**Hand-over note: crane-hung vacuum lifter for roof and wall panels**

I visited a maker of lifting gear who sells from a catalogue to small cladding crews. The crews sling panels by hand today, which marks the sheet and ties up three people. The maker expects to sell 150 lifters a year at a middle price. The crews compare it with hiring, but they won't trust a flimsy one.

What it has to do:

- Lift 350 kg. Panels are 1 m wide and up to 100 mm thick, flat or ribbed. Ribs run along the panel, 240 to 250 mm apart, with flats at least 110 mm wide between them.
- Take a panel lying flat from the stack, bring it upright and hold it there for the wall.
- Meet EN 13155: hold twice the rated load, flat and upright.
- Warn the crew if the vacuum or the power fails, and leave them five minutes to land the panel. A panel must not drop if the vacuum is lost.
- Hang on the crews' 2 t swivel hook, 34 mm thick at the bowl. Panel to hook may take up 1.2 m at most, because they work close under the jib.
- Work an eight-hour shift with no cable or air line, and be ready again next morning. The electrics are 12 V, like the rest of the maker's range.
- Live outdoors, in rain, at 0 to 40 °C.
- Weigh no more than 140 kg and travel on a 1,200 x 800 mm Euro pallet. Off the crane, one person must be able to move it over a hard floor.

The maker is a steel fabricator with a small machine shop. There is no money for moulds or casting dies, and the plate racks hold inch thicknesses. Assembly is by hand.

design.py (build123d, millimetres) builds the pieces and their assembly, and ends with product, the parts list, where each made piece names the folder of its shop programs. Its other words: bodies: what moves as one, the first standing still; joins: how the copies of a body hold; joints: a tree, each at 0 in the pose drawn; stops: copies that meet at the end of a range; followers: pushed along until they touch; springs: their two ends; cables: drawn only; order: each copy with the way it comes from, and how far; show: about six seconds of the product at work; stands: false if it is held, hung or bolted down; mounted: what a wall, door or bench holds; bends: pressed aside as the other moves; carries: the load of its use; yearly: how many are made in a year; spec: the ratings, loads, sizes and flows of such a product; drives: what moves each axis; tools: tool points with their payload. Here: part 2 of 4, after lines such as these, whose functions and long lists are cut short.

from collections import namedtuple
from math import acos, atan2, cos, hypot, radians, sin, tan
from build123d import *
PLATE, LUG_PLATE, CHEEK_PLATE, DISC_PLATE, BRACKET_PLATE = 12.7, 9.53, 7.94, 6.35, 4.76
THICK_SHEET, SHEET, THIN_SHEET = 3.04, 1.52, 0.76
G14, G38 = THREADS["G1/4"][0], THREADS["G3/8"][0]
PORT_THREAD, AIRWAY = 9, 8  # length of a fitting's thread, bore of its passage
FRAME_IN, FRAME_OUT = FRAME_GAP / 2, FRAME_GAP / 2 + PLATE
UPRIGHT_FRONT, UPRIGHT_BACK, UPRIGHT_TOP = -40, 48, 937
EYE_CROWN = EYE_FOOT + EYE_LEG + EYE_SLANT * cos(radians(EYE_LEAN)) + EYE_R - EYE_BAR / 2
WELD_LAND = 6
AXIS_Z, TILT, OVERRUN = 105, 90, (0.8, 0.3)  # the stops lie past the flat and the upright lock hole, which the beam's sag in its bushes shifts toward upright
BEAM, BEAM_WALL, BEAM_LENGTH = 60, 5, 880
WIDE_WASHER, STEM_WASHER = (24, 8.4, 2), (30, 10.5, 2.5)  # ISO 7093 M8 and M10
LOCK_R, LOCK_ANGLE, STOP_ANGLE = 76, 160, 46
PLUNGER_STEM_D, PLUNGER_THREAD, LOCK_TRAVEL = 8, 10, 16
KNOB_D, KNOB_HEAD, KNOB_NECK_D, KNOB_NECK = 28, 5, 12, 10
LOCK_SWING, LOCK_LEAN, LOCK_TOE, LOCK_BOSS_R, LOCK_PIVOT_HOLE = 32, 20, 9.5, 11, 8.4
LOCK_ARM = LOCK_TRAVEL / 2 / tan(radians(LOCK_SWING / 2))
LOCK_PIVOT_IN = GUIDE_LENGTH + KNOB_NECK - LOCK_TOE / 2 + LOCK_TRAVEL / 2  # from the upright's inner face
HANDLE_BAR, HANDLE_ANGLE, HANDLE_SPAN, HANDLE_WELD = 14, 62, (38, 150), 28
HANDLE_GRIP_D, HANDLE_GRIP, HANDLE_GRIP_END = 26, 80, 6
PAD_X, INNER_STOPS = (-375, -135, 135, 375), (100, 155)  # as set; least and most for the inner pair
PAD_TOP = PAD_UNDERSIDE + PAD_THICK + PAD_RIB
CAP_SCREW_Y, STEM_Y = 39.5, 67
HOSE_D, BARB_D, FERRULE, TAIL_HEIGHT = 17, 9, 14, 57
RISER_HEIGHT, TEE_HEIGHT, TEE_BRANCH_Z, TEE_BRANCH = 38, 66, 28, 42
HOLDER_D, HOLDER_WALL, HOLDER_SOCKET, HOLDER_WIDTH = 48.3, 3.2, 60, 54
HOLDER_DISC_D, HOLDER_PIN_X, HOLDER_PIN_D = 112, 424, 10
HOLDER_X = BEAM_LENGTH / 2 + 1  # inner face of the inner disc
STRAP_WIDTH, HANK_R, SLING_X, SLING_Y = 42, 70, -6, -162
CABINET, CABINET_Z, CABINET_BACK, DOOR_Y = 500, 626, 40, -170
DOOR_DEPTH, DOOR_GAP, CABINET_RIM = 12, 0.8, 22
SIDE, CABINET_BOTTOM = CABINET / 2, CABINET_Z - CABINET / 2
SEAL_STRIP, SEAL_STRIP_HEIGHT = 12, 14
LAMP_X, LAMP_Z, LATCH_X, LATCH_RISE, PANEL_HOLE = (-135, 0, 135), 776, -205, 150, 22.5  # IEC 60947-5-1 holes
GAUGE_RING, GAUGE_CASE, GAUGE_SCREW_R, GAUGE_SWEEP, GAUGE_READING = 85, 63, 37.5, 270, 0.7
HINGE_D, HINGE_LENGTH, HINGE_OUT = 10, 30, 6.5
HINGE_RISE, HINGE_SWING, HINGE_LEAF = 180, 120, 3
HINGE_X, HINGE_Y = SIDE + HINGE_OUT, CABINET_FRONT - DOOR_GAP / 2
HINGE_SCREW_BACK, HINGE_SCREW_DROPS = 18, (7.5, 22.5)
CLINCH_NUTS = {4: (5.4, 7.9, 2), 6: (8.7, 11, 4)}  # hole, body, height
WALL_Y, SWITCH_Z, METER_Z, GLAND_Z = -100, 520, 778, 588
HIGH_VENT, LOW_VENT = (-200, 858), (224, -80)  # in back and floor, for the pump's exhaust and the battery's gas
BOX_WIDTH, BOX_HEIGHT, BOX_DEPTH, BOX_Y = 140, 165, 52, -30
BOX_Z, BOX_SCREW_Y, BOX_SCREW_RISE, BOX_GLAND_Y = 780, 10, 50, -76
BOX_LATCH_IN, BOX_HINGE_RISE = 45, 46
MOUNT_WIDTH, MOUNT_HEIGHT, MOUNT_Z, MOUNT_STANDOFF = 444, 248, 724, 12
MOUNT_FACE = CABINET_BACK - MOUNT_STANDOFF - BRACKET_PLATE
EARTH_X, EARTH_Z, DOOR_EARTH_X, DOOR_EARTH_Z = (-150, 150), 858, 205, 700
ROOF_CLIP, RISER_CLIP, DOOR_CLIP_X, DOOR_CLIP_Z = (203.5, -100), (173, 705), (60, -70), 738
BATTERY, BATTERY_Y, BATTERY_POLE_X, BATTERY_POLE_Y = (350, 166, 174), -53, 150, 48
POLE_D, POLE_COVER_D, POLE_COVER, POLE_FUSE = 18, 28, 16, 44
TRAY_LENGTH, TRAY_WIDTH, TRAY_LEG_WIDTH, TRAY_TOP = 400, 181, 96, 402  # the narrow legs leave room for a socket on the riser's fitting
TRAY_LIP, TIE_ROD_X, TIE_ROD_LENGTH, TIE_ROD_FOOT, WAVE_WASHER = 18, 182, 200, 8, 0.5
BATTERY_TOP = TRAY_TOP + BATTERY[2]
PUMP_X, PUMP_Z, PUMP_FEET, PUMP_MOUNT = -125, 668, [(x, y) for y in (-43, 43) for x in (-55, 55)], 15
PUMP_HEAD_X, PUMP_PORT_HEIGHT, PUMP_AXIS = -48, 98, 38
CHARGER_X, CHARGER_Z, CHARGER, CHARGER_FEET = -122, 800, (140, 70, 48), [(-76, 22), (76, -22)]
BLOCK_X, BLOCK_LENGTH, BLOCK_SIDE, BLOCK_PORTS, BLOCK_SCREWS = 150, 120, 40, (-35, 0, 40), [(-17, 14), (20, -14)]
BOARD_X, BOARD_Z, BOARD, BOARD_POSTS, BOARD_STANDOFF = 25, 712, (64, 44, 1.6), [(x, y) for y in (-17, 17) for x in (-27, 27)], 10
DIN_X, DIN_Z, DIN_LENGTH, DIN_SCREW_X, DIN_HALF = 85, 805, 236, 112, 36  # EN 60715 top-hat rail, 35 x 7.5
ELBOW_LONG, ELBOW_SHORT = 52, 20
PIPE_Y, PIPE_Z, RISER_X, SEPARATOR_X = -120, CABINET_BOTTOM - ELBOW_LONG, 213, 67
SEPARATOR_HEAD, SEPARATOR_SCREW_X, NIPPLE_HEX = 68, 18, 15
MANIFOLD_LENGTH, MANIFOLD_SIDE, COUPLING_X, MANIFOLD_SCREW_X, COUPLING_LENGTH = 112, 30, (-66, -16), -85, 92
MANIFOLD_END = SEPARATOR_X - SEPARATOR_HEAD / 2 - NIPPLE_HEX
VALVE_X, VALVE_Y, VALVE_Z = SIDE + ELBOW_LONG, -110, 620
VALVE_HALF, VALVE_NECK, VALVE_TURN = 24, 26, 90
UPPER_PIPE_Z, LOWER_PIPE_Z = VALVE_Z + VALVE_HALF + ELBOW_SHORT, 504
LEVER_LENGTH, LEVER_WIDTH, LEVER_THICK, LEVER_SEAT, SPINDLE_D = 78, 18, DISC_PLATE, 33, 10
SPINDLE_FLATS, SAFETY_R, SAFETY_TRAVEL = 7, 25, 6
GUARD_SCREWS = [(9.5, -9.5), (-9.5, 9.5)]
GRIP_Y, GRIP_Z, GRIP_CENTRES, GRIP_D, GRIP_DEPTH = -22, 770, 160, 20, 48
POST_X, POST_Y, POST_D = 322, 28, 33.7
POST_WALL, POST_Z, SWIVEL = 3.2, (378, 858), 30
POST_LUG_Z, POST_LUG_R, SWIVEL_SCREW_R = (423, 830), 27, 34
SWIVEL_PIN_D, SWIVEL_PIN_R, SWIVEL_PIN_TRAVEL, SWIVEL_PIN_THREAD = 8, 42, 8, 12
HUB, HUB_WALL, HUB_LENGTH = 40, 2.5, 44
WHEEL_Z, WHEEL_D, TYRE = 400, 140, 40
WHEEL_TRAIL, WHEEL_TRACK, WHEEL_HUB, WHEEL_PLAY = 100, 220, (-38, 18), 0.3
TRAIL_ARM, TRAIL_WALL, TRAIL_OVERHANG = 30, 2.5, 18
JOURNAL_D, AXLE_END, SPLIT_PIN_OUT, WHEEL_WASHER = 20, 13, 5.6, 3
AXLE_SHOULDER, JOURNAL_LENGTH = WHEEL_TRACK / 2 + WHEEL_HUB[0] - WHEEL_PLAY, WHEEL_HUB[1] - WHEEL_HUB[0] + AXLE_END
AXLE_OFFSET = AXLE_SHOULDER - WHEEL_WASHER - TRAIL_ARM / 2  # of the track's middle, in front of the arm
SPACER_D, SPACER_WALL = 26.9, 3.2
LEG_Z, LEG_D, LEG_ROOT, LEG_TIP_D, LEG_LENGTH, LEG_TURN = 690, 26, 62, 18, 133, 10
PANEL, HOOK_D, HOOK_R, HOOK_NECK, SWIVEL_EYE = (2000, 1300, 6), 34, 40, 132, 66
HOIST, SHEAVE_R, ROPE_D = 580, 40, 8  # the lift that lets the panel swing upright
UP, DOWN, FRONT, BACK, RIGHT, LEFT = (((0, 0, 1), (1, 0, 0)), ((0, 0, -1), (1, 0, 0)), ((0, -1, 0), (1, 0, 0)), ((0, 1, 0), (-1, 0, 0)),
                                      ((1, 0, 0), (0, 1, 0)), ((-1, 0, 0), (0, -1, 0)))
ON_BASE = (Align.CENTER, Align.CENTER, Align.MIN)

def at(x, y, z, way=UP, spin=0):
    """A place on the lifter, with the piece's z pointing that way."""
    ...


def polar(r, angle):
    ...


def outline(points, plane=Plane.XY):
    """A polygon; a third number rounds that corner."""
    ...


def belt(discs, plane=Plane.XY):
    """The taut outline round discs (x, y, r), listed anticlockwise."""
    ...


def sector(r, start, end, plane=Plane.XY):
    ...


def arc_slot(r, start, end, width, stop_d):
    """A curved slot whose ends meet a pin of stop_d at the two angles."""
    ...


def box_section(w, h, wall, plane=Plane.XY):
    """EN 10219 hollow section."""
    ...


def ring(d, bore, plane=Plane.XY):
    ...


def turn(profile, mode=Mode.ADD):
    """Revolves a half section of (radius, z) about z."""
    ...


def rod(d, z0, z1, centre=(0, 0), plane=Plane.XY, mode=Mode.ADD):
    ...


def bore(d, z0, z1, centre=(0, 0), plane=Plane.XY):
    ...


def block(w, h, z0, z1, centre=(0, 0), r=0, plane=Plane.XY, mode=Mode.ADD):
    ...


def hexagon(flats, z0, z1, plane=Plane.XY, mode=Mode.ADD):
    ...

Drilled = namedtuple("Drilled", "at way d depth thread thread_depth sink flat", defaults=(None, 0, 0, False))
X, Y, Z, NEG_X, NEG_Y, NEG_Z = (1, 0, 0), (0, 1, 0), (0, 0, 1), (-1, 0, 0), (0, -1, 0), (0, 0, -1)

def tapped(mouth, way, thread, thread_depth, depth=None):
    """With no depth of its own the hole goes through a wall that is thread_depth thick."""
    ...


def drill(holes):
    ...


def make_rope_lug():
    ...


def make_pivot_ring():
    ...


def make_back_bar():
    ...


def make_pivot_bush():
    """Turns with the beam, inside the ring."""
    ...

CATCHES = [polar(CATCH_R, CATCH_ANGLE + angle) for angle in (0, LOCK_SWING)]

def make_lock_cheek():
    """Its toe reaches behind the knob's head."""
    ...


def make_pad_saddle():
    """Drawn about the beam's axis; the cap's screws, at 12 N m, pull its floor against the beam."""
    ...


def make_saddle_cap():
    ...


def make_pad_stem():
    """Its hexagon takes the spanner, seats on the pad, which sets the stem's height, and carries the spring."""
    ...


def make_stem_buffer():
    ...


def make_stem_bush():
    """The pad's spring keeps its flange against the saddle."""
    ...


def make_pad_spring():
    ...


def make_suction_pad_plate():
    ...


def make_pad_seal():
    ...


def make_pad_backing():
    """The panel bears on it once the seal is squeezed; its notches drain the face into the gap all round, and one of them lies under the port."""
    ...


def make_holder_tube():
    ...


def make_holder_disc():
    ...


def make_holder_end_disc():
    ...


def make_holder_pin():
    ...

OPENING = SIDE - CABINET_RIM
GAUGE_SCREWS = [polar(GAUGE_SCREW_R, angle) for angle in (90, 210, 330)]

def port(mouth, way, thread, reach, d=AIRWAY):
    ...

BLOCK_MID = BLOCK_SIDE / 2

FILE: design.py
MANIFOLD_HOLES = [*port((0, 0, 0), NEG_X, "G3/8", MANIFOLD_END - COUPLING_X[0], 11),
                  *[tapped((x - MANIFOLD_END, 0, -MANIFOLD_SIDE / 2), Z, "G3/8", 10.5, 14) for x in COUPLING_X],
                  tapped((MANIFOLD_SCREW_X - MANIFOLD_END, 0, MANIFOLD_SIDE / 2), NEG_Z, "M6", 13, 17)]


def make_manifold():
    with BuildPart() as part:
        Box(MANIFOLD_LENGTH, MANIFOLD_SIDE, MANIFOLD_SIDE, align=(Align.MAX, Align.CENTER, Align.CENTER))
        drill(MANIFOLD_HOLES)
    return part.part


LEVER_HOLES = [tapped((0, SAFETY_R, LEVER_THICK), NEG_Z, "M10x1", LEVER_THICK)]


def make_valve_lever():
    half = LEVER_WIDTH / 2
    with BuildPart() as part:
        with BuildSketch():
            add(outline([(-half, -LEVER_LENGTH, 3), (half, -LEVER_LENGTH, 3), (half, 0), (-half, 0)]))
            add(belt([(0, 0, 12), (0, SAFETY_R, 10)]))
            add(outline([(x * (SPINDLE_FLATS / 2 + 0.1), y * (SPINDLE_D / 2 + 0.1), 0.5) for x, y in ((-1, -1), (1, -1), (1, 1), (-1, 1))]), mode=Mode.SUBTRACT)
        extrude(amount=LEVER_THICK)
        drill(LEVER_HOLES)
    return part.part


def make_valve_guard():
    """The safety pin drops into one hole at suction, into the other at release."""
    catches = [polar(SAFETY_R, 90), polar(SAFETY_R, 90 + VALVE_TURN)]
    with BuildPart() as part:
        with BuildSketch():
            add(belt([(*catches[0], 9), (*polar(SAFETY_R, 90 + VALVE_TURN / 2), 9), (*catches[1], 9), (0, 0, 19)]))
            Circle(7.2, mode=Mode.SUBTRACT)
            with Locations(*catches):
                Circle(3, mode=Mode.SUBTRACT)
            with Locations(*GUARD_SCREWS):
                Circle(2.2, mode=Mode.SUBTRACT)
        extrude(amount=THICK_SHEET)
    return part.part


# ---------------------------------------------------------------- Transport gear

SWIVEL_CATCHES = [polar(SWIVEL_PIN_R, 90 + angle) for angle in (0, SWIVEL)]
POST_LUG_HOLES = [tapped((-SWIVEL_SCREW_R, 0, LUG_PLATE), NEG_Z, "M8", LUG_PLATE), *[Drilled((*catch, LUG_PLATE), NEG_Z, SWIVEL_PIN_D + 0.5, LUG_PLATE + 1) for catch in SWIVEL_CATCHES]]


def make_post_lug():
    """The swivel pin drops into one hole with the wheels stowed, into the other with them square."""
    root = FRAME_OUT - POST_X
    with BuildPart() as part:
        with BuildSketch():
            add(belt([(0, 0, POST_LUG_R), *[(*catch, 13) for catch in SWIVEL_CATCHES]]))
            add(outline([(root, -POST_LUG_R), (0, -POST_LUG_R), (0, UPRIGHT_BACK - WELD_LAND - POST_Y), (root, UPRIGHT_BACK - WELD_LAND - POST_Y)]))
            Circle(POST_D / 2 + 0.5, mode=Mode.SUBTRACT)
        extrude(amount=LUG_PLATE)
        drill(POST_LUG_HOLES)
    return part.part


def make_lower_post_lug():
    """Without pin holes, so that it ends in front of the upright pads."""
    root, edge = FRAME_OUT - POST_X, UPRIGHT_BACK - WELD_LAND - POST_Y
    with BuildPart() as part:
        with BuildSketch():
            Circle(POST_LUG_R)
            add(outline([(root, -POST_LUG_R), (0, -POST_LUG_R), (0, edge), (root, edge)]))
            Circle(POST_D / 2 + 0.5, mode=Mode.SUBTRACT)
        extrude(amount=LUG_PLATE)
    return part.part


POST_HOLES = [Drilled((*polar(-POST_D / 2, angle), z - POST_Z[0]), (*polar(1, angle), 0), 8.2, POST_D + 1) for z, angle in ((WHEEL_Z, 90), (LEG_Z, 90 - LEG_TURN))]
POST_HUB_HOLES = [Drilled((0, -HUB / 2, 0), Y, 8.2, HUB + 1)]


def make_wheel_post():
    with BuildPart() as part:
        extrude(ring(POST_D, POST_D - 2 * POST_WALL), amount=POST_Z[1] - POST_Z[0])
        drill(POST_HOLES)
    return part.part


SWIVEL_PLATE_HOLES = [tapped((*SWIVEL_CATCHES[0], PLATE), NEG_Z, "M16x1.5", PLATE)]


def make_swivel_plate():
    """The ends of its slot meet the head of the swivel screw."""
    head = SOCKET_HEADS[8][0]
    with BuildPart() as part:
        with BuildSketch():
            add(belt([(0, 0, POST_LUG_R), (*SWIVEL_CATCHES[0], 16), *[(*polar(SWIVEL_SCREW_R, 180 - SWIVEL * k / 2), 17) for k in (2, 1, 0)]]))
            Circle(POST_D / 2 + 0.2, mode=Mode.SUBTRACT)
            add(arc_slot(SWIVEL_SCREW_R, 180 - SWIVEL, 180, head + 1.5, head), mode=Mode.SUBTRACT)
        extrude(amount=PLATE)
        drill(SWIVEL_PLATE_HOLES)
    return part.part


def make_post_hub():
    with BuildPart() as part:
        extrude(box_section(HUB, HUB, HUB_WALL), amount=HUB_LENGTH / 2, both=True)
        drill(POST_HUB_HOLES)
    return part.part


TRAIL_ARM_HOLES = [Drilled((WHEEL_TRAIL, -TRAIL_ARM / 2, 0), Y, JOURNAL_D + 0.5, TRAIL_ARM + 1)]


def make_trailing_arm():
    with BuildPart() as part:
        extrude(box_section(TRAIL_ARM, TRAIL_ARM, TRAIL_WALL, Plane.YZ.offset(HUB / 2)), amount=WHEEL_TRAIL + TRAIL_OVERHANG - HUB / 2)
        drill(TRAIL_ARM_HOLES)
    return part.part


AXLE_HALF = AXLE_SHOULDER + JOURNAL_LENGTH
SPLIT_PIN_Z = WHEEL_TRACK / 2 + WHEEL_HUB[1] + SPLIT_PIN_OUT
AXLE_HOLES = [Drilled((0, JOURNAL_D / 2, side * SPLIT_PIN_Z), NEG_Y, 4, JOURNAL_D + 1) for side in (-1, 1)]


def make_wheel_axle():
    with BuildPart() as part:
        Cylinder(JOURNAL_D / 2, 2 * AXLE_HALF)
        chamfer(part.edges().filter_by(GeomType.CIRCLE), 1)
        drill(AXLE_HOLES)
    return part.part


def make_axle_spacer():
    with BuildPart() as part:
        extrude(ring(SPACER_D, SPACER_D - 2 * SPACER_WALL), amount=AXLE_OFFSET + AXLE_SHOULDER - TRAIL_ARM / 2)
    return part.part


LEG_PROFILE = [(LEG_D / 2, 0), (LEG_D / 2, LEG_ROOT), (LEG_TIP_D / 2, LEG_ROOT + 4), (LEG_TIP_D / 2, LEG_LENGTH - 2), (LEG_TIP_D / 2 - 2, LEG_LENGTH)]


def make_parking_leg():
    with BuildPart() as part:
        turn([(0, 0), *LEG_PROFILE, (0, LEG_LENGTH)])
    return part.part


# ---------------------------------------------------------------- Standard fasteners

# Head diameter and key of ISO 4762; spanner size, head, nut, insert and washer of ISO 4017, 4032, 10511 and 7089
SOCKET_HEADS = {3: (5.5, 2.5), 4: (7, 3), 5: (8.5, 4), 6: (10, 5), 8: (13, 6)}
HEX_SIZES = {3: (5.5, 2, 2.4, 4), 5: (8, 3.5, 4.7, 6.2), 6: (10, 4, 5.2, 7), 8: (13, 5.3, 6.8, 9.2), 10: (16, 6.4, 8.4, 11.4)}
WASHERS = {6: (12, 6.4, 1.6), 20: (37, 21, WHEEL_WASHER)}
CONTACT_WASHERS = {6: (14, 6.1, 1.3), 8: (18, 8.2, 1.4)}  # their teeth cut through the paint, and earth frame and lead box; drawn flat


def make_socket_screw(d, length):
    head, key = SOCKET_HEADS[d]
    with BuildPart() as part:
        turn([(0, -length), (d / 2 - 0.4, -length), (d / 2, 0.4 - length), (d / 2, 0), (head / 2, 0), (head / 2, 0.9 * d), (head / 2 - d / 10, d), (0, d)])
        hexagon(key, 0.45 * d, d, mode=Mode.SUBTRACT)
    return part.part


def make_button_screw(d, length):
    with BuildPart() as part:
        turn([(0, -length), (d / 2, -length), (d / 2, 0), (0.95 * d, 0), (0.95 * d, 0.55 * d, 0.45 * d), (0, 0.55 * d)])
        hexagon(0.625 * d, 0.22 * d, d, mode=Mode.SUBTRACT)
    return part.part


def make_countersunk_screw(d, length):
    with BuildPart() as part:
        turn([(0, -length), (d / 2, -length), (d / 2, -0.62 * d), (1.12 * d, 0), (0, 0)])
        hexagon(0.625 * d, -0.33 * d, 0, mode=Mode.SUBTRACT)
    return part.part


def make_hex_bolt(d, length):
    with BuildPart() as part:
        hexagon(HEX_SIZES[d][0], 0, HEX_SIZES[d][1])
        rod(d, -length, 0)
    return part.part


def make_lock_nut(d):
    flats, _, height, insert = HEX_SIZES[d]
    with BuildPart() as part:
        hexagon(flats, 0, height)
        turn([(0, height), (0.47 * flats, height), (0.4 * flats, insert), (0, insert)])
        Hole(d / 2)
    return part.part


def make_wing_nut():
    with BuildPart() as part:
        turn([(0, 0), (6, 0), (4.8, 7.8), (0, 7.8)])
        extrude(outline([(-5, 2.8), (5, 2.8), (15, 13.8), (10.2, 15.6), (4, 7.8), (-4, 7.8), (-10.2, 15.6), (-15, 13.8)], Plane.XZ), amount=1.2, both=True)
        Hole(3)
    return part.part


def make_washer(d, hole, thick):
    with BuildPart() as part:
        extrude(ring(d, hole), amount=thick)
    return part.part


def make_tie_rod():
    with BuildPart() as part:
        rod(6, -TIE_ROD_LENGTH, 0)
    return part.part


def make_clinch_nut(d):
    shank, body, height = CLINCH_NUTS[d]
    with BuildPart() as part:
        rod(shank, -0.9, 0)
        rod(body, 0, height)
        Hole(d / 2)
    return part.part


def make_clinch_standoff():
    with BuildPart() as part:
        extrude(ring(8.7, 6), amount=MOUNT_STANDOFF)
    return part.part


def make_earth_stud():
    with BuildPart() as part:
        rod(12, 0, 0.8)
        rod(5, 0, 12)
    return part.part


def make_ring_terminal():
    with BuildPart() as part:
        extrude(belt([(0, 0, 5), (10, 0, 2.5)]), amount=0.8)
        rod(4.6, 9, 17, (0, 2.3), Plane.YZ)
        Hole(2.65)
    return part.part


def make_rivet():
    grip = SHEET + THIN_SHEET
    with BuildPart() as part:
        turn([(0, -grip - 1.8), (2.6, -grip - 1.8, 1.7), (2.6, -grip), (1.5, -grip), (1.5, 0), (2.6, 0), (2.6, 1.8, 1.7), (0, 1.8)])
    return part.part


def make_split_pin():
    """With its legs bent round the axle."""
    with BuildPart() as part:
        extrude(sector(JOURNAL_D / 2 + 1.8, 210, 330, Plane.XZ), amount=1.5, both=True)
        bore(JOURNAL_D, -2, 2, plane=Plane.XZ)
        rod(3.7, -11, 11)
        extrude(ring(7.4, 3.6, Plane((0, 0, 13.2), (1, 0, 0), (0, -1, 0))), amount=1.5, both=True)
    return part.part


def make_spring_clip():
    """Its straight leg lies along z, through the pin."""
    with BuildPart() as part:
        with BuildLine(Plane.XZ):
            wrap = CenterArc((0, 0), HOLDER_PIN_D / 2 + 1.25, -28, 56)
            JernArc(wrap @ 0, -(wrap % 0), 5, 75)
            waist = JernArc(wrap @ 1, wrap % 1, 4, -58)
            FilletPolyline((0, -14), (0, 32), (12.6, 32), waist @ 1 + (waist % 1) * 14, waist @ 1, radius=4)
        with BuildSketch(Plane.XY.offset(-14)):
            Circle(1.25)
        sweep()
    return part.part


def make_plain_nut(d, flats, height=5):
    with BuildPart() as part:
        hexagon(flats, 0, height)
        Hole(d / 2)
    return part.part


def make_vent_plug():
    """Air leaves sideways, from under a cap that keeps the rain out."""
    with BuildPart() as part:
        rod(22, -9, 0)
        hexagon(24, 0, 3)
        turn([(0, 3), (12, 3), (12, 11, 2), (0, 11)])
        bore(15, -9, 8.5)
        for plane in (Plane.XZ, Plane.YZ):
            block(9, 4, -13, 13, (0, 6), plane=plane, mode=Mode.SUBTRACT)
    return part.part


def make_cable_clip():
    """The leads lie along y, and go in from the open side."""
    with BuildPart() as part:
        extrude(outline([(-13, 0), (13, 0), (13, 1.5), (-11, 1.5), (-11, 6.5), (11, 6.5), (11, 8), (-13, 8)], Plane.XZ), amount=8, both=True)
    return part.part


def make_tube_plug(side, wall):
    with BuildPart() as part:
        block(side, side, 0, 3, r=2 * wall)
        block(side - 2 * wall + 0.08, side - 2 * wall + 0.08, -6, 0, r=wall)
    return part.part


def make_round_plug(d, wall):
    ribs = d / 2 - wall + 0.05
    with BuildPart() as part:
        turn([(0, -10), (ribs, -10), (ribs, 0), (d / 2, 0), (d / 2, wall + 1, wall), (0, wall + 1)])
    return part.part


# ---------------------------------------------------------------- Bought handles, hinges and locks

def make_lock_knob():
    with BuildPart() as part:
        turn([(0, 0), (KNOB_NECK_D / 2, 0), (KNOB_NECK_D / 2, KNOB_NECK), (KNOB_D / 2, KNOB_NECK, 0.5), (KNOB_D / 2, KNOB_NECK + KNOB_HEAD, 3), (0, KNOB_NECK + KNOB_HEAD)])
        bore(6, 0, PLUNGER_THREAD + 1)
    return part.part


def make_handle_grip():
    with BuildPart() as part:
        turn([(0, HANDLE_GRIP_END - HANDLE_GRIP), (HANDLE_GRIP_D / 2, HANDLE_GRIP_END - HANDLE_GRIP, 2), (HANDLE_GRIP_D / 2, HANDLE_GRIP_END, 8), (0, HANDLE_GRIP_END)])
        block(HANDLE_BAR - 0.08, HANDLE_BAR - 0.08, -HANDLE_GRIP, 0, mode=Mode.SUBTRACT)
    return part.part


def make_star_knob(d, stud, neck):
    with BuildPart() as part:
        rod(d, -stud, 0)
        rod(2.1 * d, 0, neck)
        with BuildSketch(Plane.XY.offset(neck)):
            Circle(1.9 * d)
            with PolarLocations(2.2 * d, 6):
                Circle(0.6 * d, mode=Mode.SUBTRACT)
        extrude(amount=1.3 * d)
    return part.part


def make_side_grip():
    half, reach = GRIP_CENTRES / 2, GRIP_DEPTH - GRIP_D / 2
    with BuildPart() as part:
        with BuildLine(Plane.YZ):
            FilletPolyline((-half, 0), (-half, reach), (half, reach), (half, 0), radius=24)
        with BuildSketch():
            with Locations((0, -half)):
                Circle(GRIP_D / 2)
        sweep()
        for y in (-half, half):
            bore(8, 0, 15, (0, y))
    return part.part


def make_lever_grip():
    with BuildPart() as part:
        block(32, 15, 0, 64, r=7)
        fillet(part.faces().filter_by(Plane.XY).edges(), 3)
        block(LEVER_WIDTH - 0.08, LEVER_THICK, 0, LEVER_LENGTH - 22, mode=Mode.SUBTRACT)
    return part.part


def make_hinge_pin_half():
    """The jamb lies at -x, the door toward -y; the dogs of the two halves meet with the door wide open."""
    with BuildPart() as part:
        rod(HINGE_D, -HINGE_LENGTH, 0)
        rod(5, 0, 16)
        face, end = HINGE_LEAF - HINGE_OUT, HINGE_SCREW_BACK + 7
        extrude(outline([(0, -3), (3, 4), (face, 10), (face, end), (-HINGE_OUT, end), (-HINGE_OUT, 4), (-4, 0)], Plane.XY.offset(-HINGE_LENGTH)), amount=HINGE_LENGTH)
        for drop in HINGE_SCREW_DROPS:
            bore(4.5, -HINGE_OUT, 0, (HINGE_SCREW_BACK, -drop), Plane.YZ)
        extrude(sector(HINGE_D / 2, HINGE_SWING - 60, 180), amount=3)
    return part.part


def make_hinge_socket_half():
    with BuildPart() as part:
        rod(HINGE_D, 0, HINGE_LENGTH)
        extrude(outline([(0, 3), (-4, 0), (-HINGE_OUT, -2), (-HINGE_OUT, -8.5), (3, -4)], Plane.XY.offset(3.3)), amount=HINGE_LENGTH - 3.3)
        extrude(sector(HINGE_D, -60, 182), amount=3.3, mode=Mode.SUBTRACT)
        bore(5.2, 0, 18)
    return part.part


def make_upper_hinge_half(half):
    """The hinge of the other hand, fitted upside down."""
    with BuildPart() as part:
        add(mirror(half, Plane.XY, mode=Mode.PRIVATE))
    return part.part


CAM_DEPTH = DOOR_DEPTH + DOOR_GAP + SHEET  # from the door's face to the back of the jamb
CAM_THICK, CAM_RAMP = 4, 3.5


def make_latch_housing():
    with BuildPart() as part:
        block(28, 28, 0, 6, r=2.5)
        rod(22, 0.3 - CAM_DEPTH, 0)
        bore(16.2, 1, 6)
        Hole(5.1)
        extrude(sector(8, 90, 270, Plane.XY.offset(-2)), amount=3, mode=Mode.SUBTRACT)
    return part.part


def make_latch_insert():
    """Double-bit drive in front, square drive for the cam behind."""
    with BuildPart() as part:
        rod(16, 1, 2.5)
        rod(5, 2.5, 6)
        block(11, 2.5, 2.5, 6)
        rod(10, -CAM_DEPTH, 1)
        extrude(sector(7.8, 90, 180, Plane.XY.offset(-1.8)), amount=2.8)
        block(6, 6, 0.2 - CAM_DEPTH - CAM_THICK, -CAM_DEPTH)
        bore(4, -CAM_DEPTH - CAM_THICK, -CAM_DEPTH + 8)
    return part.part


def make_latch_cam():
    """Its ramps draw the door onto the seal."""
    with BuildPart() as part:
        extrude(outline([(9, -9, 8), (9, 9, 8), (-32, 9, 4), (-32, -9, 4)]), amount=-CAM_THICK)
        block(6.1, 6.1, -CAM_THICK, 0, mode=Mode.SUBTRACT)
        for side in (-1, 1):
            extrude(outline([(side * 2, 0), (side * 9, 0), (side * 9, -CAM_RAMP)], Plane.YZ.offset(-32)), amount=14, dir=X, mode=Mode.SUBTRACT)
    return part.part


def make_door_seal():
    with BuildPart() as part:
        outside = 2 * (OPENING + SEAL_STRIP + 2)
        block(outside, outside, -SEAL_STRIP_HEIGHT, 0, r=14)
        block(outside - 2 * SEAL_STRIP, outside - 2 * SEAL_STRIP, -SEAL_STRIP_HEIGHT, 0, r=2, mode=Mode.SUBTRACT)
    return part.part


def make_safety_pin_body():
    with BuildPart() as part:
        rod(10, -7, 0)
        hexagon(12, 0, 5)
        rod(11, 5, 14)
        bore(5.1, -7, 14)
        bore(7.2, -3, SAFETY_TRAVEL + 2)
    return part.part


def make_safety_pin():
    with BuildPart() as part:
        rod(5, VALVE_NECK - LEVER_SEAT - LEVER_THICK, 14)
        rod(7, 0, 2)
        turn([(0, 14), (5.5, 14), (5.5, 19), (9, 21), (9, 26, 2), (0, 26)])
    return part.part


def make_swivel_pin_body():
    with BuildPart() as part:
        rod(16, -SWIVEL_PIN_THREAD, 0)
        hexagon(19, 0, 6)
        rod(16, 6, 18)
        bore(SWIVEL_PIN_D + 0.1, -SWIVEL_PIN_THREAD, 18)
        bore(11.2, -3, SWIVEL_PIN_TRAVEL + 2)
    return part.part


def make_swivel_pin():
    with BuildPart() as part:
        rod(SWIVEL_PIN_D, -SWIVEL_PIN_THREAD - SWIVEL_PIN_TRAVEL, 18)
        rod(11, 0, 2)
        turn([(0, 18), (8, 18), (8, 27), (15, 31), (15, 38, 3), (0, 38)])
    return part.part


# ---------------------------------------------------------------- Bought fittings and valves

def make_hose_tail():
    with BuildPart() as part:
        rod(G14, -PORT_THREAD, 0)
        hexagon(17, 0, 8)
        rod(15, 8, TAIL_HEIGHT - FERRULE - 6)
        rod(BARB_D, 0, TAIL_HEIGHT)
        Hole(3.5)
    return part.part


def make_pad_nipple():
    with BuildPart() as part:
        rod(G14, -PORT_THREAD, RISER_HEIGHT + PORT_THREAD)
        hexagon(17, 0, 8)
        rod(15, 8, RISER_HEIGHT)
        Hole(3.5)
    return part.part


def make_hose_tee():
    with BuildPart() as part:
        hexagon(19, 0, 12)
        rod(19, 12, TEE_HEIGHT - FERRULE - 8)
        rod(BARB_D, 12, TEE_HEIGHT)
        rod(16, 0, TEE_BRANCH - FERRULE - 6, (0, TEE_BRANCH_Z), Plane.YZ)
        rod(BARB_D, 0, TEE_BRANCH, (0, TEE_BRANCH_Z), Plane.YZ)
        bore(7, 0, TEE_HEIGHT)
        bore(7, 0, TEE_BRANCH, (0, TEE_BRANCH_Z), Plane.YZ)
        bore(G14, 0, PORT_THREAD + 2)
    return part.part


def make_hose_ferrule():
    """Drawn with the end of the hose that it squeezes onto the barb"""
    with BuildPart() as part:
        extrude(ring(HOSE_D + 2, BARB_D), amount=-FERRULE)
    return part.part


def make_quick_coupling():
    """Drawn locked on its plug, without balls, seal and the sleeve's travel"""
    with BuildPart() as part:
        rod(G38, -PORT_THREAD, 0)
        hexagon(22, 0, 9)
        turn([(0, 9), (10, 9), (10, 16), (12.5, 17), (12.5, 35), (11, 37), (0, 37)])
        Hole(3.6)
        bore(12, 17, 37)
    return part.part


def make_coupling_plug():
    with BuildPart() as part:
        turn([(3.6, 17), (6, 17), (6, 38), (8, 38), (8, 68), (BARB_D / 2, 70), (BARB_D / 2, COUPLING_LENGTH), (3.6, COUPLING_LENGTH)])
    return part.part


def make_hex_nipple():
    with BuildPart() as part:
        rod(G38, -PORT_THREAD, NIPPLE_HEX + PORT_THREAD)
        hexagon(19, 0, NIPPLE_HEX)
        Hole(5)
    return part.part


def make_barrel_nipple(length):
    with BuildPart() as part:
        extrude(ring(G38, 12, Plane.XY.offset(-PORT_THREAD)), amount=length + 2 * PORT_THREAD)
    return part.part


def make_long_elbow():
    """The long leg runs along z, the short one along x."""
    with BuildPart() as part:
        Sphere(11.5)
        rod(19, 0, ELBOW_LONG)
        rod(24, ELBOW_LONG - 13, ELBOW_LONG)
        rod(22, 0, ELBOW_SHORT, plane=Plane.YZ)
        bore(11, -4, ELBOW_LONG)
        bore(10, 0, ELBOW_SHORT, plane=Plane.YZ)
        bore(G38, ELBOW_LONG - PORT_THREAD - 2, ELBOW_LONG)
        bore(G38, ELBOW_SHORT - PORT_THREAD - 2, ELBOW_SHORT, plane=Plane.YZ)
    return part.part


TUBE_D, GAUGE_TUBE_D, PUSH_IN, PUSH_IN_AXIS, PUSH_IN_ARM = 10, 6, 22, 19, 24


def make_push_in(thread, tube, arms=()):
    """Straight, or with an outlet along x for each sign in arms."""
    with BuildPart() as part:
        rod(thread, -PORT_THREAD, 0)
        hexagon(round(thread) + 4, 0, 6)
        rod(tube + 4 if arms else tube + 6, 6, PUSH_IN_AXIS if arms else PUSH_IN)
        if arms:
            reach = [side * PUSH_IN_ARM if side in arms else side * (tube / 2 + 3) for side in (-1, 1)]
            rod(tube + 6, *reach, (0, PUSH_IN_AXIS), Plane.YZ)
            bore(tube - 3, *[r if side in arms else side * tube / 2 for side, r in zip((-1, 1), reach)], (0, PUSH_IN_AXIS), Plane.YZ)
        bore(tube - 4, -PORT_THREAD, PUSH_IN_AXIS if arms else PUSH_IN)
    return part.part


SOCKET_LENGTH = 22


def make_pipe_socket():
    with BuildPart() as part:
        hexagon(22, 0, SOCKET_LENGTH)
        Hole(G38 / 2)
    return part.part


def make_drain_plug():
    with BuildPart() as part:
        rod(G14, -PORT_THREAD, 0)
        hexagon(17, 0, 6)
    return part.part


CHECK_VALVE = 42


def make_non_return_valve():
    """Its poppet is not drawn"""
    with BuildPart() as part:
        rod(G38, -PORT_THREAD, 0)
        hexagon(22, 0, CHECK_VALVE)
        Hole(AIRWAY / 2)
        bore(G38, CHECK_VALVE - PORT_THREAD - 2, CHECK_VALVE)
    return part.part


def make_valve_body():
    """Spindle along z; pad port at +y, tank port at -y, vent at -x."""
    with BuildPart() as part:
        block(36, 32, -16, 16, r=5)
        hexagon(24, -VALVE_HALF, VALVE_HALF, Plane.XZ)
        rod(G38, -VALVE_HALF - PORT_THREAD, 0, plane=Plane.XZ)
        rod(20, -VALVE_HALF, 0, plane=Plane.YZ)
        rod(20, 0, VALVE_NECK)
        rod(36, VALVE_NECK - 7, VALVE_NECK)
        Sphere(11.05, mode=Mode.SUBTRACT)
        bore(10, -VALVE_HALF - PORT_THREAD, VALVE_HALF, plane=Plane.XZ)
        bore(G38, VALVE_HALF - PORT_THREAD - 1.5, VALVE_HALF, plane=Plane.XZ)
        bore(10, -VALVE_HALF, 0, plane=Plane.YZ)
        bore(G14, -VALVE_HALF, PORT_THREAD + 1.5 - VALVE_HALF, plane=Plane.YZ)
        bore(13.1, 0, VALVE_NECK)
        extrude(sector(8.6, 0, 90 + VALVE_TURN, Plane.XY.offset(VALVE_NECK - 4)), amount=4, mode=Mode.SUBTRACT)
        for centre in GUARD_SCREWS:
            bore(4, VALVE_NECK - 7, VALVE_NECK, centre)
    return part.part


def make_valve_ball():
    """T-bore: tank to pads as it stands, pads to vent after a quarter turn."""
    with BuildPart() as part:
        Sphere(11)
        rod(13, 0, LEVER_SEAT)
        extrude(sector(8.4, 0, 90, Plane.XY.offset(VALVE_NECK - 3.8)), amount=3.6)
        with BuildSketch(Plane.XY.offset(LEVER_SEAT)):
            Circle(SPINDLE_D / 2)
            Rectangle(SPINDLE_FLATS, SPINDLE_D, mode=Mode.INTERSECT)
        extrude(amount=LEVER_THICK - 0.5)
        rod(6, LEVER_SEAT, LEVER_SEAT + LEVER_THICK + 10)
        bore(10, -12, 12, plane=Plane.XZ)
        bore(9, 0, 12, plane=Plane.YZ)
    return part.part


def make_vent_filter():
    with BuildPart() as part:
        rod(G14, -PORT_THREAD, 0)
        hexagon(16, 0, 4)
        turn([(0, 4), (6.5, 4), (5, 18, 2), (0, 18)])
        bore(7, -PORT_THREAD, 15)
        for z in (8, 12):
            bore(3, -8, 8, (0, z), Plane.XZ)
    return part.part


def make_separator_head():
    """Air from the pads comes in at -x, whirls round the bowl, and leaves through the element at +x."""
    half, top = SEPARATOR_HEAD / 2, MANIFOLD_SIDE / 2
    with BuildPart() as part:
        turn([(0, top), (27, top), (31, -18), (31, -30), (0, -30)])
        rod(26, -half, half, plane=Plane.YZ)
        for side in (-1, 1):
            bore(10, *sorted((side * half, 15 * side if side < 0 else 0)), plane=Plane.YZ)
            bore(G38, *sorted((side * half, side * (half - PORT_THREAD - 2))), plane=Plane.YZ)
            bore(6, top - 9, top, (side * SEPARATOR_SCREW_X, 0))
        bore(9, -30, 2, (-20, 0))
        bore(14, -30, 3)
    return part.part


def make_separator_ring():
    with BuildPart() as part:
        turn([(31, -24), (39, -24, 2), (39, -48, 2), (30, -48), (30, -34), (32, -34), (32, -30), (31, -30)])
        with PolarLocations(39, 12):
            with Locations((0, 0, -36)):
                Box(3, 4, 20)
    return part.part


def make_separator_bowl():
    with BuildPart() as part:
        turn([(27, -30), (32, -30), (32, -34), (30, -34), (30, -152, 14), (8, -174), (3, -174), (3, -171), (7, -171), (27, -151, 11)])
    return part.part


def make_separator_element():
    with BuildPart() as part:
        turn([(7, -30), (14.5, -30), (14.5, -100), (22, -106), (22, -109), (0, -109), (0, -102), (7, -102)])
        for z in range(-90, -30, 12):
            bore(5, -16, 16, (0, z), Plane.XZ)
    return part.part


def make_separator_drain():
    with BuildPart() as part:
        turn([(0, -171), (3, -171), (3, -174), (6, -174), (6, -185, 2), (0, -185)])
    return part.part


# ---------------------------------------------------------------- Bought instruments and electrics

def make_gauge_case():
    """EN 837-1 size 63, with a three-hole front ring and G1/4 at the back."""
    with BuildPart() as part:
        turn([(0, -42), (G14 / 2, -42), (G14 / 2, -28), (GAUGE_CASE / 2, -28, 3), (GAUGE_CASE / 2, 0), (GAUGE_RING / 2, 0), (GAUGE_RING / 2, 2), (34, 2), (33, 8),
              (28.5, 8), (28.5, 7), (30, 7), (30, 4.5), (29, 4.5), (29, 0), (30, 0), (30, -4), (28, -4), (28, -24), (0, -24)])
        bore(3, -42, -30)
        for centre in GAUGE_SCREWS:
            bore(3.4, 0, 3, centre)
    return part.part


def make_gauge_dial():
    with BuildPart() as part:
        rod(60, -4, 0)
        with BuildSketch():
            with PolarLocations(25, 11, 90 - GAUGE_SWEEP / 2, GAUGE_SWEEP, endpoint=True):
                Rectangle(6, 0.9)
        extrude(amount=-0.4, mode=Mode.SUBTRACT)
        Hole(1.05)
    return part.part


def make_gauge_pointer():
    with BuildPart() as part:
        turn([(0, -5), (2.5, -5), (2.5, -4.1), (1, -4.1), (1, 0.1), (2.5, 0.1), (2.5, 2.5), (0, 2.5)])
        extrude(outline([(-8, -1.4), (24, -0.3), (24, 0.3), (-8, 1.4)], Plane.XY.offset(1.5)), amount=0.6)
    return part.part


def make_gauge_glass():
    with BuildPart() as part:
        rod(60, 4.5, 7)
    return part.part


def make_gauge_elbow():
    with BuildPart() as part:
        hexagon(17, 0, 21)
        rod(11, 0, 22, (0, 15), Plane.YZ)
        bore(G14, 0, 11)
        bore(4, 0, 16)
        bore(3, 0, 22, (0, 15), Plane.YZ)
    return part.part


LAMP_BACK = 42


def make_lamp():
    with BuildPart() as part:
        turn([(0, -LAMP_BACK), (10.5, -LAMP_BACK), (10.5, -14), (11, -14), (11, 0), (14.5, 0), (14.5, 5, 1), (12.5, 5), (12.5, 16, 6), (0, 16)])
    return part.part


def make_sounder():
    with BuildPart() as part:
        turn([(0, -26), (11, -26), (11, 0), (22, 0), (22, 36, 6), (4, 36), (4, 30), (0, 30)])
    return part.part


def make_battery_meter():
    with BuildPart() as part:
        turn([(0, -34), (26, -34), (26, 0), (29, 0), (29, 8, 3), (24, 8), (24, 5), (0, 5)])
        with BuildSketch(Plane.XY.offset(5)):
            with PolarLocations(19, 7, 30, 120, endpoint=True):
                Rectangle(5, 1)
        extrude(amount=-0.4, mode=Mode.SUBTRACT)
    return part.part


SWITCH_BACK = 44


def make_main_switch():
    with BuildPart() as part:
        block(44, 44, -SWITCH_BACK - SHEET, -SHEET, r=6)
        rod(22, -SHEET, 7)
        bore(6.1, -12, 7)
        bore(9.2, -16, -12)
        extrude(sector(9, 0, 180, Plane.XY.offset(-16)), amount=4, mode=Mode.SUBTRACT)
    return part.part


def make_switch_spindle():
    with BuildPart() as part:
        rod(6, -13, 17)
        rod(9, -15.9, -12.1)
        block(6, 2, 8, 17, (0, 3), mode=Mode.SUBTRACT)
        extrude(sector(8.8, 0, 90, Plane.XY.offset(-15.9)), amount=3.8)
    return part.part


def make_switch_knob():
    with BuildPart() as part:
        turn([(0, 8), (18, 8), (17, 15), (0, 15)])
        block(10, 36, 8, 28, r=4)
        bore(6, 8, 17)
        block(6, 2, 8, 17, (0, 3))
    return part.part


def make_cable_gland():
    with BuildPart() as part:
        rod(16, -8, 0)
        hexagon(19, 0, 3.5)
        turn([(0, 3.5), (7.6, 3.5), (7.6, 5.5), (10.6, 5.5), (10.6, 19), (7.6, 25), (0, 25)])
        Hole(5)
    return part.part


ANGLE_GLAND = (14, 30)


def make_angle_gland():
    with BuildPart() as part:
        rod(16, -8, ANGLE_GLAND[0])
        hexagon(21, 0, 4)
        rod(19, -9, ANGLE_GLAND[1], (0, ANGLE_GLAND[0]), Plane.YZ)
        bore(9, -8, ANGLE_GLAND[0])
        bore(10, -5, ANGLE_GLAND[1], (0, ANGLE_GLAND[0]), Plane.YZ)
    return part.part


def make_mains_plug():
    """CEE 7/7, lying on its side."""
    with BuildPart() as part:
        turn([(0, 0), (18, 0), (18, 18), (10, 30), (6, 46), (0, 46)])
        for x in (-9.5, 9.5):
            rod(4.8, -19, 0, (x, 0))
    return part.part


def make_battery():
    with BuildPart() as part:
        block(*BATTERY[:2], 0, BATTERY[2], r=6)
        for side in (-1, 1):
            rod(POLE_D, BATTERY[2], BATTERY[2] + 5, (BATTERY_POLE_X, side * BATTERY_POLE_Y))
            rod(10, BATTERY[2] + 5, BATTERY[2] + 11, (BATTERY_POLE_X, side * BATTERY_POLE_Y))
            block(30, 100, BATTERY[2] - 45, BATTERY[2] - 20, (side * BATTERY[0] / 2, 0), mode=Mode.SUBTRACT)  # hand holds
    return part.part


def make_pole_clamp(length):
    """A pole clamp in its insulating cover; the lead leaves at -x, in the long one by way of a fuse link."""
    with BuildPart() as part:
        block(length, POLE_COVER_D, 0, POLE_COVER, ((POLE_COVER_D - length) / 2, 0), 6)
        bore(POLE_D, 0, POLE_COVER - 3)
    return part.part


def make_battery_plug():
    """One of two like halves; its mating face is at x = 0."""
    with BuildPart() as part:
        block(40, 36, 0, 16, (-20, 0), 2)
        for side in (-1, 1):
            bore(3.5, 0, 16, (-20, side * 13))
    return part.part


def make_vacuum_pump():
    """Foot, motor, crankcase, cylinder and head; piston and reeds are not drawn"""
    with BuildPart() as part:
        block(130, 102, 0, 4, r=8)
        rod(64, -14, 76, (0, PUMP_AXIS), Plane.YZ)
        rod(54, 76, 84, (0, PUMP_AXIS), Plane.YZ)
        block(30, 40, 4, 12, (30, 0))
        block(64, 68, 4, 72, (PUMP_HEAD_X + 2, 0), 10)
        rod(46, 72, 86, (PUMP_HEAD_X, 0))
        for z in (75, 80):
            rod(56, z, z + 2, (PUMP_HEAD_X, 0))
        block(56, 56, 86, PUMP_PORT_HEIGHT + 12, (PUMP_HEAD_X, 0), 8)
        rod(16, PUMP_PORT_HEIGHT, PUMP_PORT_HEIGHT + 28, (PUMP_HEAD_X, 0))
        bore(G38, PUMP_HEAD_X + 17, PUMP_HEAD_X + 28, (0, PUMP_PORT_HEIGHT), Plane.YZ)
        bore(AIRWAY, PUMP_HEAD_X - 4, PUMP_HEAD_X + 28, (0, PUMP_PORT_HEIGHT), Plane.YZ)
        bore(6, PUMP_PORT_HEIGHT, PUMP_PORT_HEIGHT + 28, (PUMP_HEAD_X, 0))
        for centre in PUMP_FEET:
            bore(5.5, 0, 4, centre)
        for d, x0, x1 in ((8.1, -68.2, 84), (48, PUMP_HEAD_X - 14, PUMP_HEAD_X + 14), (41, -4, 72)):
            bore(d, x0, x1, (0, PUMP_AXIS), Plane.YZ)
    return part.part

def make_pump_rotor():
    """Shaft, armature, commutator and eccentric, along x."""
    with BuildPart() as part:
        for d, x0, x1, throw in ((8, -68, 83, 0), (40, 0, 54, 0), (18, 54, 68, 0), (26, PUMP_HEAD_X - 6, PUMP_HEAD_X + 6, 5)):
            rod(d, x0, x1, (0, throw), Plane.YZ)
    return part.part


def make_spacer(d, height, thread):
    """Stud below, tapped above: a rubber mount or a board's standoff."""
    with BuildPart() as part:
        rod(d, 0, height)
        rod(thread, -6, 0)
        bore(thread, height - 7, height)
    return part.part


def make_charger():
    with BuildPart() as part:
        block(*CHARGER[:2], 0, CHARGER[2], r=4)
        block(CHARGER[0] + 24, CHARGER[1] - 12, 0, 2, r=3)
        for y in range(-24, 25, 8):
            block(CHARGER[0] - 20, 3, CHARGER[2] - 3, CHARGER[2], (0, y), mode=Mode.SUBTRACT)
        for centre in CHARGER_FEET:
            bore(4.5, 0, 2, centre)
    return part.part


VACUUM_SWITCH = 52


def make_vacuum_switch():
    with BuildPart() as part:
        rod(G14, -PORT_THREAD, 0)
        hexagon(17, 0, 8)
        block(28, 28, 8, VACUUM_SWITCH, r=4)
        rod(10, -26, 0, (0, VACUUM_SWITCH - 12), Plane.XZ)
        bore(3, -PORT_THREAD, 6)
    return part.part


def make_din_rail():
    half = [(13.5, 0), (13.5, 6.5), (17.5, 6.5), (17.5, 7.5), (12.5, 7.5), (12.5, 1)]
    with BuildPart() as part:
        extrude(outline(half + [(-y, z) for y, z in half[::-1]], Plane.YZ), amount=DIN_LENGTH / 2, both=True)
        with Locations((-DIN_SCREW_X, 0), (DIN_SCREW_X, 0)):
            Hole(2.6)
    return part.part


def make_rail_unit(width, height, nose):
    """A fuse holder, terminal block or relay socket: shoulders with screw terminals, a nose, and feet that catch behind the rail."""
    half = [(17.5, 7.5), (17.5, 6.5), (16.9, 6.5), (17.7, 4), (19.5, 4), (19.5, 10), (21, 10), (21, 4), (DIN_HALF, 4), (DIN_HALF, 40), (nose / 2, 40), (nose / 2, height)]
    with BuildPart() as part:
        extrude(outline(half + [(-y, z) for y, z in half[::-1]], Plane.YZ), amount=width / 2, both=True)
        with Locations((0, 0, 40)):
            with GridLocations(9, 2 * DIN_HALF - 12, max(int(width // 9), 1), 2):
                Hole(2.5, 4)
    return part.part


# ---------------------------------------------------------------- Bought wheels and straps

def make_tyre():
    with BuildPart() as part:
        turn([(24, -15), (40, -TYRE / 2, 20), (WHEEL_D / 2, -TYRE / 2, 19), (WHEEL_D / 2, TYRE / 2, 19), (40, TYRE / 2, 20), (24, 15)])
    return part.part


def make_wheel_hub():
    with BuildPart() as part:
        turn([(10.1, WHEEL_HUB[0]), (14, WHEEL_HUB[0]), (18, -15), (24, -15), (24, 15), (16, 13), (15, WHEEL_HUB[1]), (10.1, WHEEL_HUB[1])])
    return part.part


def make_safety_strap(hand):
    """Wound in a hank that sags forward on its holder; the right one has its end loop hanging out. Its turns are drawn three to a layer"""
    lobe = (-66 * hand, -62)
    with BuildPart() as part:
        for layer in range(4):
            wound = belt([(0, 0, HANK_R - 9 * layer), (*lobe, 40 - 9 * layer)], Plane.XY.offset((3, 0, 2, -1)[layer] - layer / 2))
            extrude(wound, amount=STRAP_WIDTH - 3 + layer)
        bore(HOLDER_D, -5, STRAP_WIDTH + 10)
        if hand > 0:
            with BuildSketch(Plane.YZ.offset(-HANK_R - 22)):
                with BuildLine():
                    FilletPolyline((-34, 12), (-20, 70), (22, 128), (-22, 128), (-92, 70), (-92, 20), radius=9)
                trace(line_width=3)
            extrude(amount=32)
    return part.part


def make_strap_adjuster():
    with BuildPart() as part:
        block(STRAP_WIDTH + 6, 14, 0, 4, r=3)
        block(STRAP_WIDTH - 4, 4, 0, 4, mode=Mode.SUBTRACT)
    return part.part


def make_centre_strap():
    """Choked round the beam, rolled up in front of the hoses, with its two end loops folded on top."""
    half, roll = BEAM / 2, (SLING_Y, 33 - AXIS_Z)
    with BuildPart() as part:
        with BuildSketch(Plane.YZ):
            RectangleRounded(BEAM + 6, BEAM + 6, 2 * BEAM_WALL + 3)
            add(outline([(-12, -half - 1), (-80, 3 - AXIS_Z), (SLING_Y, 3 - AXIS_Z), (SLING_Y, 6 - AXIS_Z), (-81, 6 - AXIS_Z), (-16, -half - 1)]))
            RectangleRounded(BEAM, BEAM, 2 * BEAM_WALL, mode=Mode.SUBTRACT)
        extrude(amount=25, both=True)
        for d, width in ((64, 68), (52, 76), (38, 82)):
            rod(d, -width / 2, width / 2, roll, Plane.YZ)
        bore(14, -45, 45, roll, Plane.YZ)
        block(60, 18, roll[1] + 20, 20, (0, SLING_Y + 8))
        with BuildSketch(Plane.XZ.offset(-SLING_Y - 8)):
            with Locations((0, 2)):
                Rectangle(84, 14)
            with Locations((56, 14), (-60, -6)):
                Circle(20)
                Circle(8, mode=Mode.SUBTRACT)
        extrude(amount=8, both=True)
    return part.part


def make_strap_sleeve():
    with BuildPart() as part:
        extrude(outline([(-38, -36, 5), (36, -36, 5), (34, 52, 6), (-20, 52, 14), (-38, 24, 10)], Plane.XZ.offset(-SLING_Y - 8)), amount=16, both=True)
        block(60, 18, -40, 20, (0, SLING_Y + 8), mode=Mode.SUBTRACT)
        block(90, 16, -12, 12, (0, SLING_Y + 8), mode=Mode.SUBTRACT)
    return part.part


# ---------------------------------------------------------------- The crane's hook, and the load

def make_crane_hook():
    """Drawn from the point where the eye lies in it."""
    middle = HOOK_R - HOOK_D / 2
    with BuildPart() as part:
        with BuildLine(Plane.YZ):
            bowl = CenterArc((0, middle), HOOK_R, 180, 220)
            JernArc(bowl @ 1, bowl % 1, HOOK_R * cos(radians(40)) / (1 - cos(radians(40))), -40)
        with BuildSketch(Plane.XY.offset(middle)):
            with Locations((0, -HOOK_R)):
                Circle(HOOK_D / 2)
        sweep()
        with Locations((0, -HOOK_R, middle)):
            Cone(HOOK_D / 2, 7, 12, align=ON_BASE)
        rod(24, HOOK_NECK - 2, HOOK_NECK + 24)
        rod(36, HOOK_NECK + 24, HOOK_NECK + 36)
    return part.part


def make_hook_swivel():
    with BuildPart() as part:
        turn([(12.2, 2), (28, 2, 6), (28, 52, 10), (0, 52), (0, 37), (18.3, 37), (18.3, 24), (12.2, 24)])
        extrude(ring(48, 24, Plane((0, 0, SWIVEL_EYE), (1, 0, 0), (0, -1, 0))), amount=7, both=True)
    return part.part


def make_jib_sheave():
    with BuildPart() as part:
        rim = SHEAVE_R + ROPE_D / 2
        turn([(8, -9), (rim, -9), (rim, -6), (rim - ROPE_D, -ROPE_D / 2), (rim - ROPE_D, ROPE_D / 2), (rim, 6), (rim, 9), (8, 9)])
    return part.part


def make_panel():
    with BuildPart() as part:
        Box(*PANEL, align=(Align.CENTER, Align.CENTER, Align.MAX))
    return part.part


# ---------------------------------------------------------------- Where the sub-assemblies stand

SIDES = (-1, 1)
FLIP = Rot(180, 0, 0)
LID_X = -FRAME_OUT - BOX_DEPTH - DOOR_GAP - DOOR_DEPTH
LID_HINGE_X, LID_HINGE_Y, LID_LATCH_Y = -FRAME_OUT - BOX_DEPTH - DOOR_GAP / 2, BOX_Y - BOX_WIDTH / 2 - HINGE_OUT, BOX_Y + BOX_WIDTH / 2 - BOX_LATCH_IN
BOX_MID_X, BOX_BOTTOM = -FRAME_OUT - BOX_DEPTH / 2, BOX_Z - BOX_HEIGHT / 2
WALL_IN, BACK_IN, FLOOR_IN = SIDE - SHEET, CABINET_BACK - SHEET, CABINET_BOTTOM + SHEET
DOOR_IN, ROOF_IN = DOOR_Y + SHEET, CABINET_BOTTOM + CABINET - SHEET
BEAM_TOP, RETAINER_TOP, MANIFOLD_BOTTOM = AXIS_Z + BEAM / 2, BATTERY_TOP + DISC_PLATE, PIPE_Z - MANIFOLD_SIDE / 2
LOCK_Y, LOCK_Z = polar(LOCK_R, LOCK_ANGLE)[0], AXIS_Z + polar(LOCK_R, LOCK_ANGLE)[1]
STOP_Y, STOP_Z = polar(LOCK_R, STOP_ANGLE)[0], AXIS_Z + polar(LOCK_R, STOP_ANGLE)[1]
TEE_Z = PAD_TOP + RISER_HEIGHT
PUMP_PORT_X, PUMP_PORT_Y = PUMP_X + PUMP_HEAD_X + 28, MOUNT_FACE - PUMP_MOUNT - PUMP_PORT_HEIGHT
BLOCK_Y, (TANK_LINE_X, VALVE_LINE_X, SENSE_LINE_X) = MOUNT_FACE - BLOCK_MID, [BLOCK_X + x for x in BLOCK_PORTS]
SEPARATOR_NIPPLE = RISER_X - ELBOW_SHORT - SEPARATOR_X - SEPARATOR_HEAD / 2
VALVE_NIPPLE = VALVE_Z - VALVE_HALF - LOWER_PIPE_Z - ELBOW_SHORT
ROPE_END = EYE_CROWN + HOOK_NECK + SWIVEL_EYE + 24
SHEAVE_Z = ROPE_END + HOIST + SHEAVE_R + 20
PLUG_Y, PLUG_Z = -22, BOX_BOTTOM + SHEET + 18


def on_plate(x, z, height=0):
    return at(x, MOUNT_FACE - height, z, FRONT)


def on_post(z):
    return at(POST_X, POST_Y, z, UP, -SWIVEL)


def on_lug(height):
    """In the plane of the lock lever, about its pivot."""
    return at(LOCK_PIVOT_IN - FRAME_IN, LOCK_Y, LOCK_Z, FRONT) * Rot(LOCK_LEAN, 0, 0) * Pos(0, LOCK_ARM, height)


lock = at(-FRAME_IN, LOCK_Y, LOCK_Z, RIGHT)
lock_handle = on_lug(0) * Rot(0, 0, HANDLE_ANGLE) * Rot(0, 90, 0)
lock_catch = on_lug(HANDLE_BAR / 2 + CHEEK_PLATE) * Pos(*CATCHES[0], 0)
swivel_pin = at(POST_X, POST_Y + SWIVEL_PIN_R, POST_LUG_Z[1] + LUG_PLATE + PLATE)
hubs = [on_post(WHEEL_Z), on_post(LEG_Z) * Rot(0, 0, -LEG_TURN)]
axle = hubs[0] * Pos(WHEEL_TRAIL, -AXLE_OFFSET, 0)
valve = at(VALVE_X, VALVE_Y, VALVE_Z, FRONT)
pump_shaft = on_plate(PUMP_X, PUMP_Z, PUMP_MOUNT + PUMP_AXIS)
separator = at(SEPARATOR_X, PIPE_Y, PIPE_Z)
door = at(0, DOOR_Y, CABINET_Z, FRONT)
main_switch = at(-SIDE, WALL_Y, SWITCH_Z, LEFT)
holders = [at(-HOLDER_X, 0, AXIS_Z, LEFT), at(HOLDER_X, 0, AXIS_Z, RIGHT)]
wheels = [axle * Pos(0, side * WHEEL_TRACK / 2, 0) * Rot(-90 * side, 0, 0) for side in SIDES]
hinges = [(at(HINGE_X, HINGE_Y, CABINET_Z), HINGE_RISE), (at(LID_HINGE_X, LID_HINGE_Y, BOX_Z, UP, -90), BOX_HINGE_RISE)]
poles = [at(BATTERY_POLE_X, BATTERY_Y + side * BATTERY_POLE_Y, BATTERY_TOP) for side in SIDES]
latches = [*[at(LATCH_X, DOOR_Y, CABINET_Z + side * LATCH_RISE, FRONT) for side in SIDES], at(LID_X, LID_LATCH_Y, BOX_Z, LEFT)]
lamps = [at(x, DOOR_Y, LAMP_Z, FRONT) for x in LAMP_X]
earths = [*[at(x, BACK_IN, EARTH_Z, FRONT) for x in EARTH_X], at(DOOR_EARTH_X, DOOR_IN, DOOR_EARTH_Z, BACK, -90)]
vents = [at(HIGH_VENT[0], CABINET_BACK, HIGH_VENT[1], BACK), at(*LOW_VENT, CABINET_BOTTOM, DOWN)]
clips = [at(*ROOF_CLIP, ROOF_IN, DOWN), at(RISER_CLIP[0], DOOR_IN, RISER_CLIP[1], BACK), *[at(x, DOOR_IN, DOOR_CLIP_Z, BACK, 90) for x in DOOR_CLIP_X]]
tie_rods = [at(side * TIE_ROD_X, BATTERY_Y, TRAY_TOP) for side in SIDES]
stems = [(x, side * STEM_Y) for x in PAD_X for side in SIDES]

if __name__ == "__main__":
    rope_lug, pivot_ring, back_bar = make_rope_lug(), make_pivot_ring(), make_back_bar()
    pivot_bush, post_hub, lock_cheek, stem_buffer = make_pivot_bush(), make_post_hub(), make_lock_cheek(), make_stem_buffer()
    safety_pin_body, safety_pin = make_safety_pin_body(), make_safety_pin()
    saddle, cap, stem, stem_bush, pad_spring = make_pad_saddle(), make_saddle_cap(), make_pad_stem(), make_stem_bush(), make_pad_spring()
    pad_plate, pad_seal, pad_backing = make_suction_pad_plate(), make_pad_seal(), make_pad_backing()
    holder_tube, holder_disc, end_disc = make_holder_tube(), make_holder_disc(), make_holder_end_disc()
    holder_knob, holder_pin, spring_clip = make_star_knob(10, 10, 28), make_holder_pin(), make_spring_clip()
    hose_tail, pad_nipple, hose_tee = make_hose_tail(), make_pad_nipple(), make_hose_tee()
    ferrule, coupling, coupling_plug = make_hose_ferrule(), make_quick_coupling(), make_coupling_plug()
    long_elbow, push_in, push_in_elbow, adjuster = make_long_elbow(), make_push_in(G38, TUBE_D), make_push_in(G38, TUBE_D, [1]), make_strap_adjuster()
    hinge_pin, hinge_socket, latch_housing = make_hinge_pin_half(), make_hinge_socket_half(), make_latch_housing()
    upper_hinge_pin, upper_hinge_socket = make_upper_hinge_half(hinge_pin), make_upper_hinge_half(hinge_socket)
    latch_insert, latch_cam = make_latch_insert(), make_latch_cam()
    lamp, panel_nut, gland_nut = make_lamp(), make_plain_nut(22, 27), make_plain_nut(16, 20)
    vacuum_switch, battery_plug = make_vacuum_switch(), make_battery_plug()
    fuse, relay, terminals = make_rail_unit(18, 62, 44), make_rail_unit(27, 72, 30), make_rail_unit(36, 46, 36)
    rubber_mount, board_standoff = make_spacer(20, PUMP_MOUNT, 5), make_spacer(5.5, BOARD_STANDOFF, 3)
    tyre, wheel_hub, split_pin, tie_rod = make_tyre(), make_wheel_hub(), make_split_pin(), make_tie_rod()
    wing_nut, rivet, standoff = make_wing_nut(), make_rivet(), make_clinch_standoff()
    earth_stud, ring_terminal, grip_screw = make_earth_stud(), make_ring_terminal(), make_countersunk_screw(8, 25)
    button_m4, clinch_nut, vent_plug, cable_clip = make_button_screw(4, 8), {d: make_clinch_nut(d) for d in CLINCH_NUTS}, make_vent_plug(), make_cable_clip()
    rod_nut, wave_washer = make_plain_nut(6, 10, 5.2), make_washer(12, 6.4, WAVE_WASHER)
    screw = {size: make_socket_screw(*size) for size in ((3, 6), (3, 8), (3, 20), (5, 10), (5, 45), (6, 8), (6, 12), (8, 10), (8, 25), (8, 45))}
    bolt = {length: make_hex_bolt(8, length) for length in (12, 55, 75)}
    nut, washer = {d: make_lock_nut(d) for d in HEX_SIZES}, {d: make_washer(*sizes) for d, sizes in WASHERS.items()}
    wide_washer, stem_washer = make_washer(*WIDE_WASHER), make_washer(*STEM_WASHER)
    contact_washer = {d: make_washer(*sizes) for d, sizes in CONTACT_WASHERS.items()}
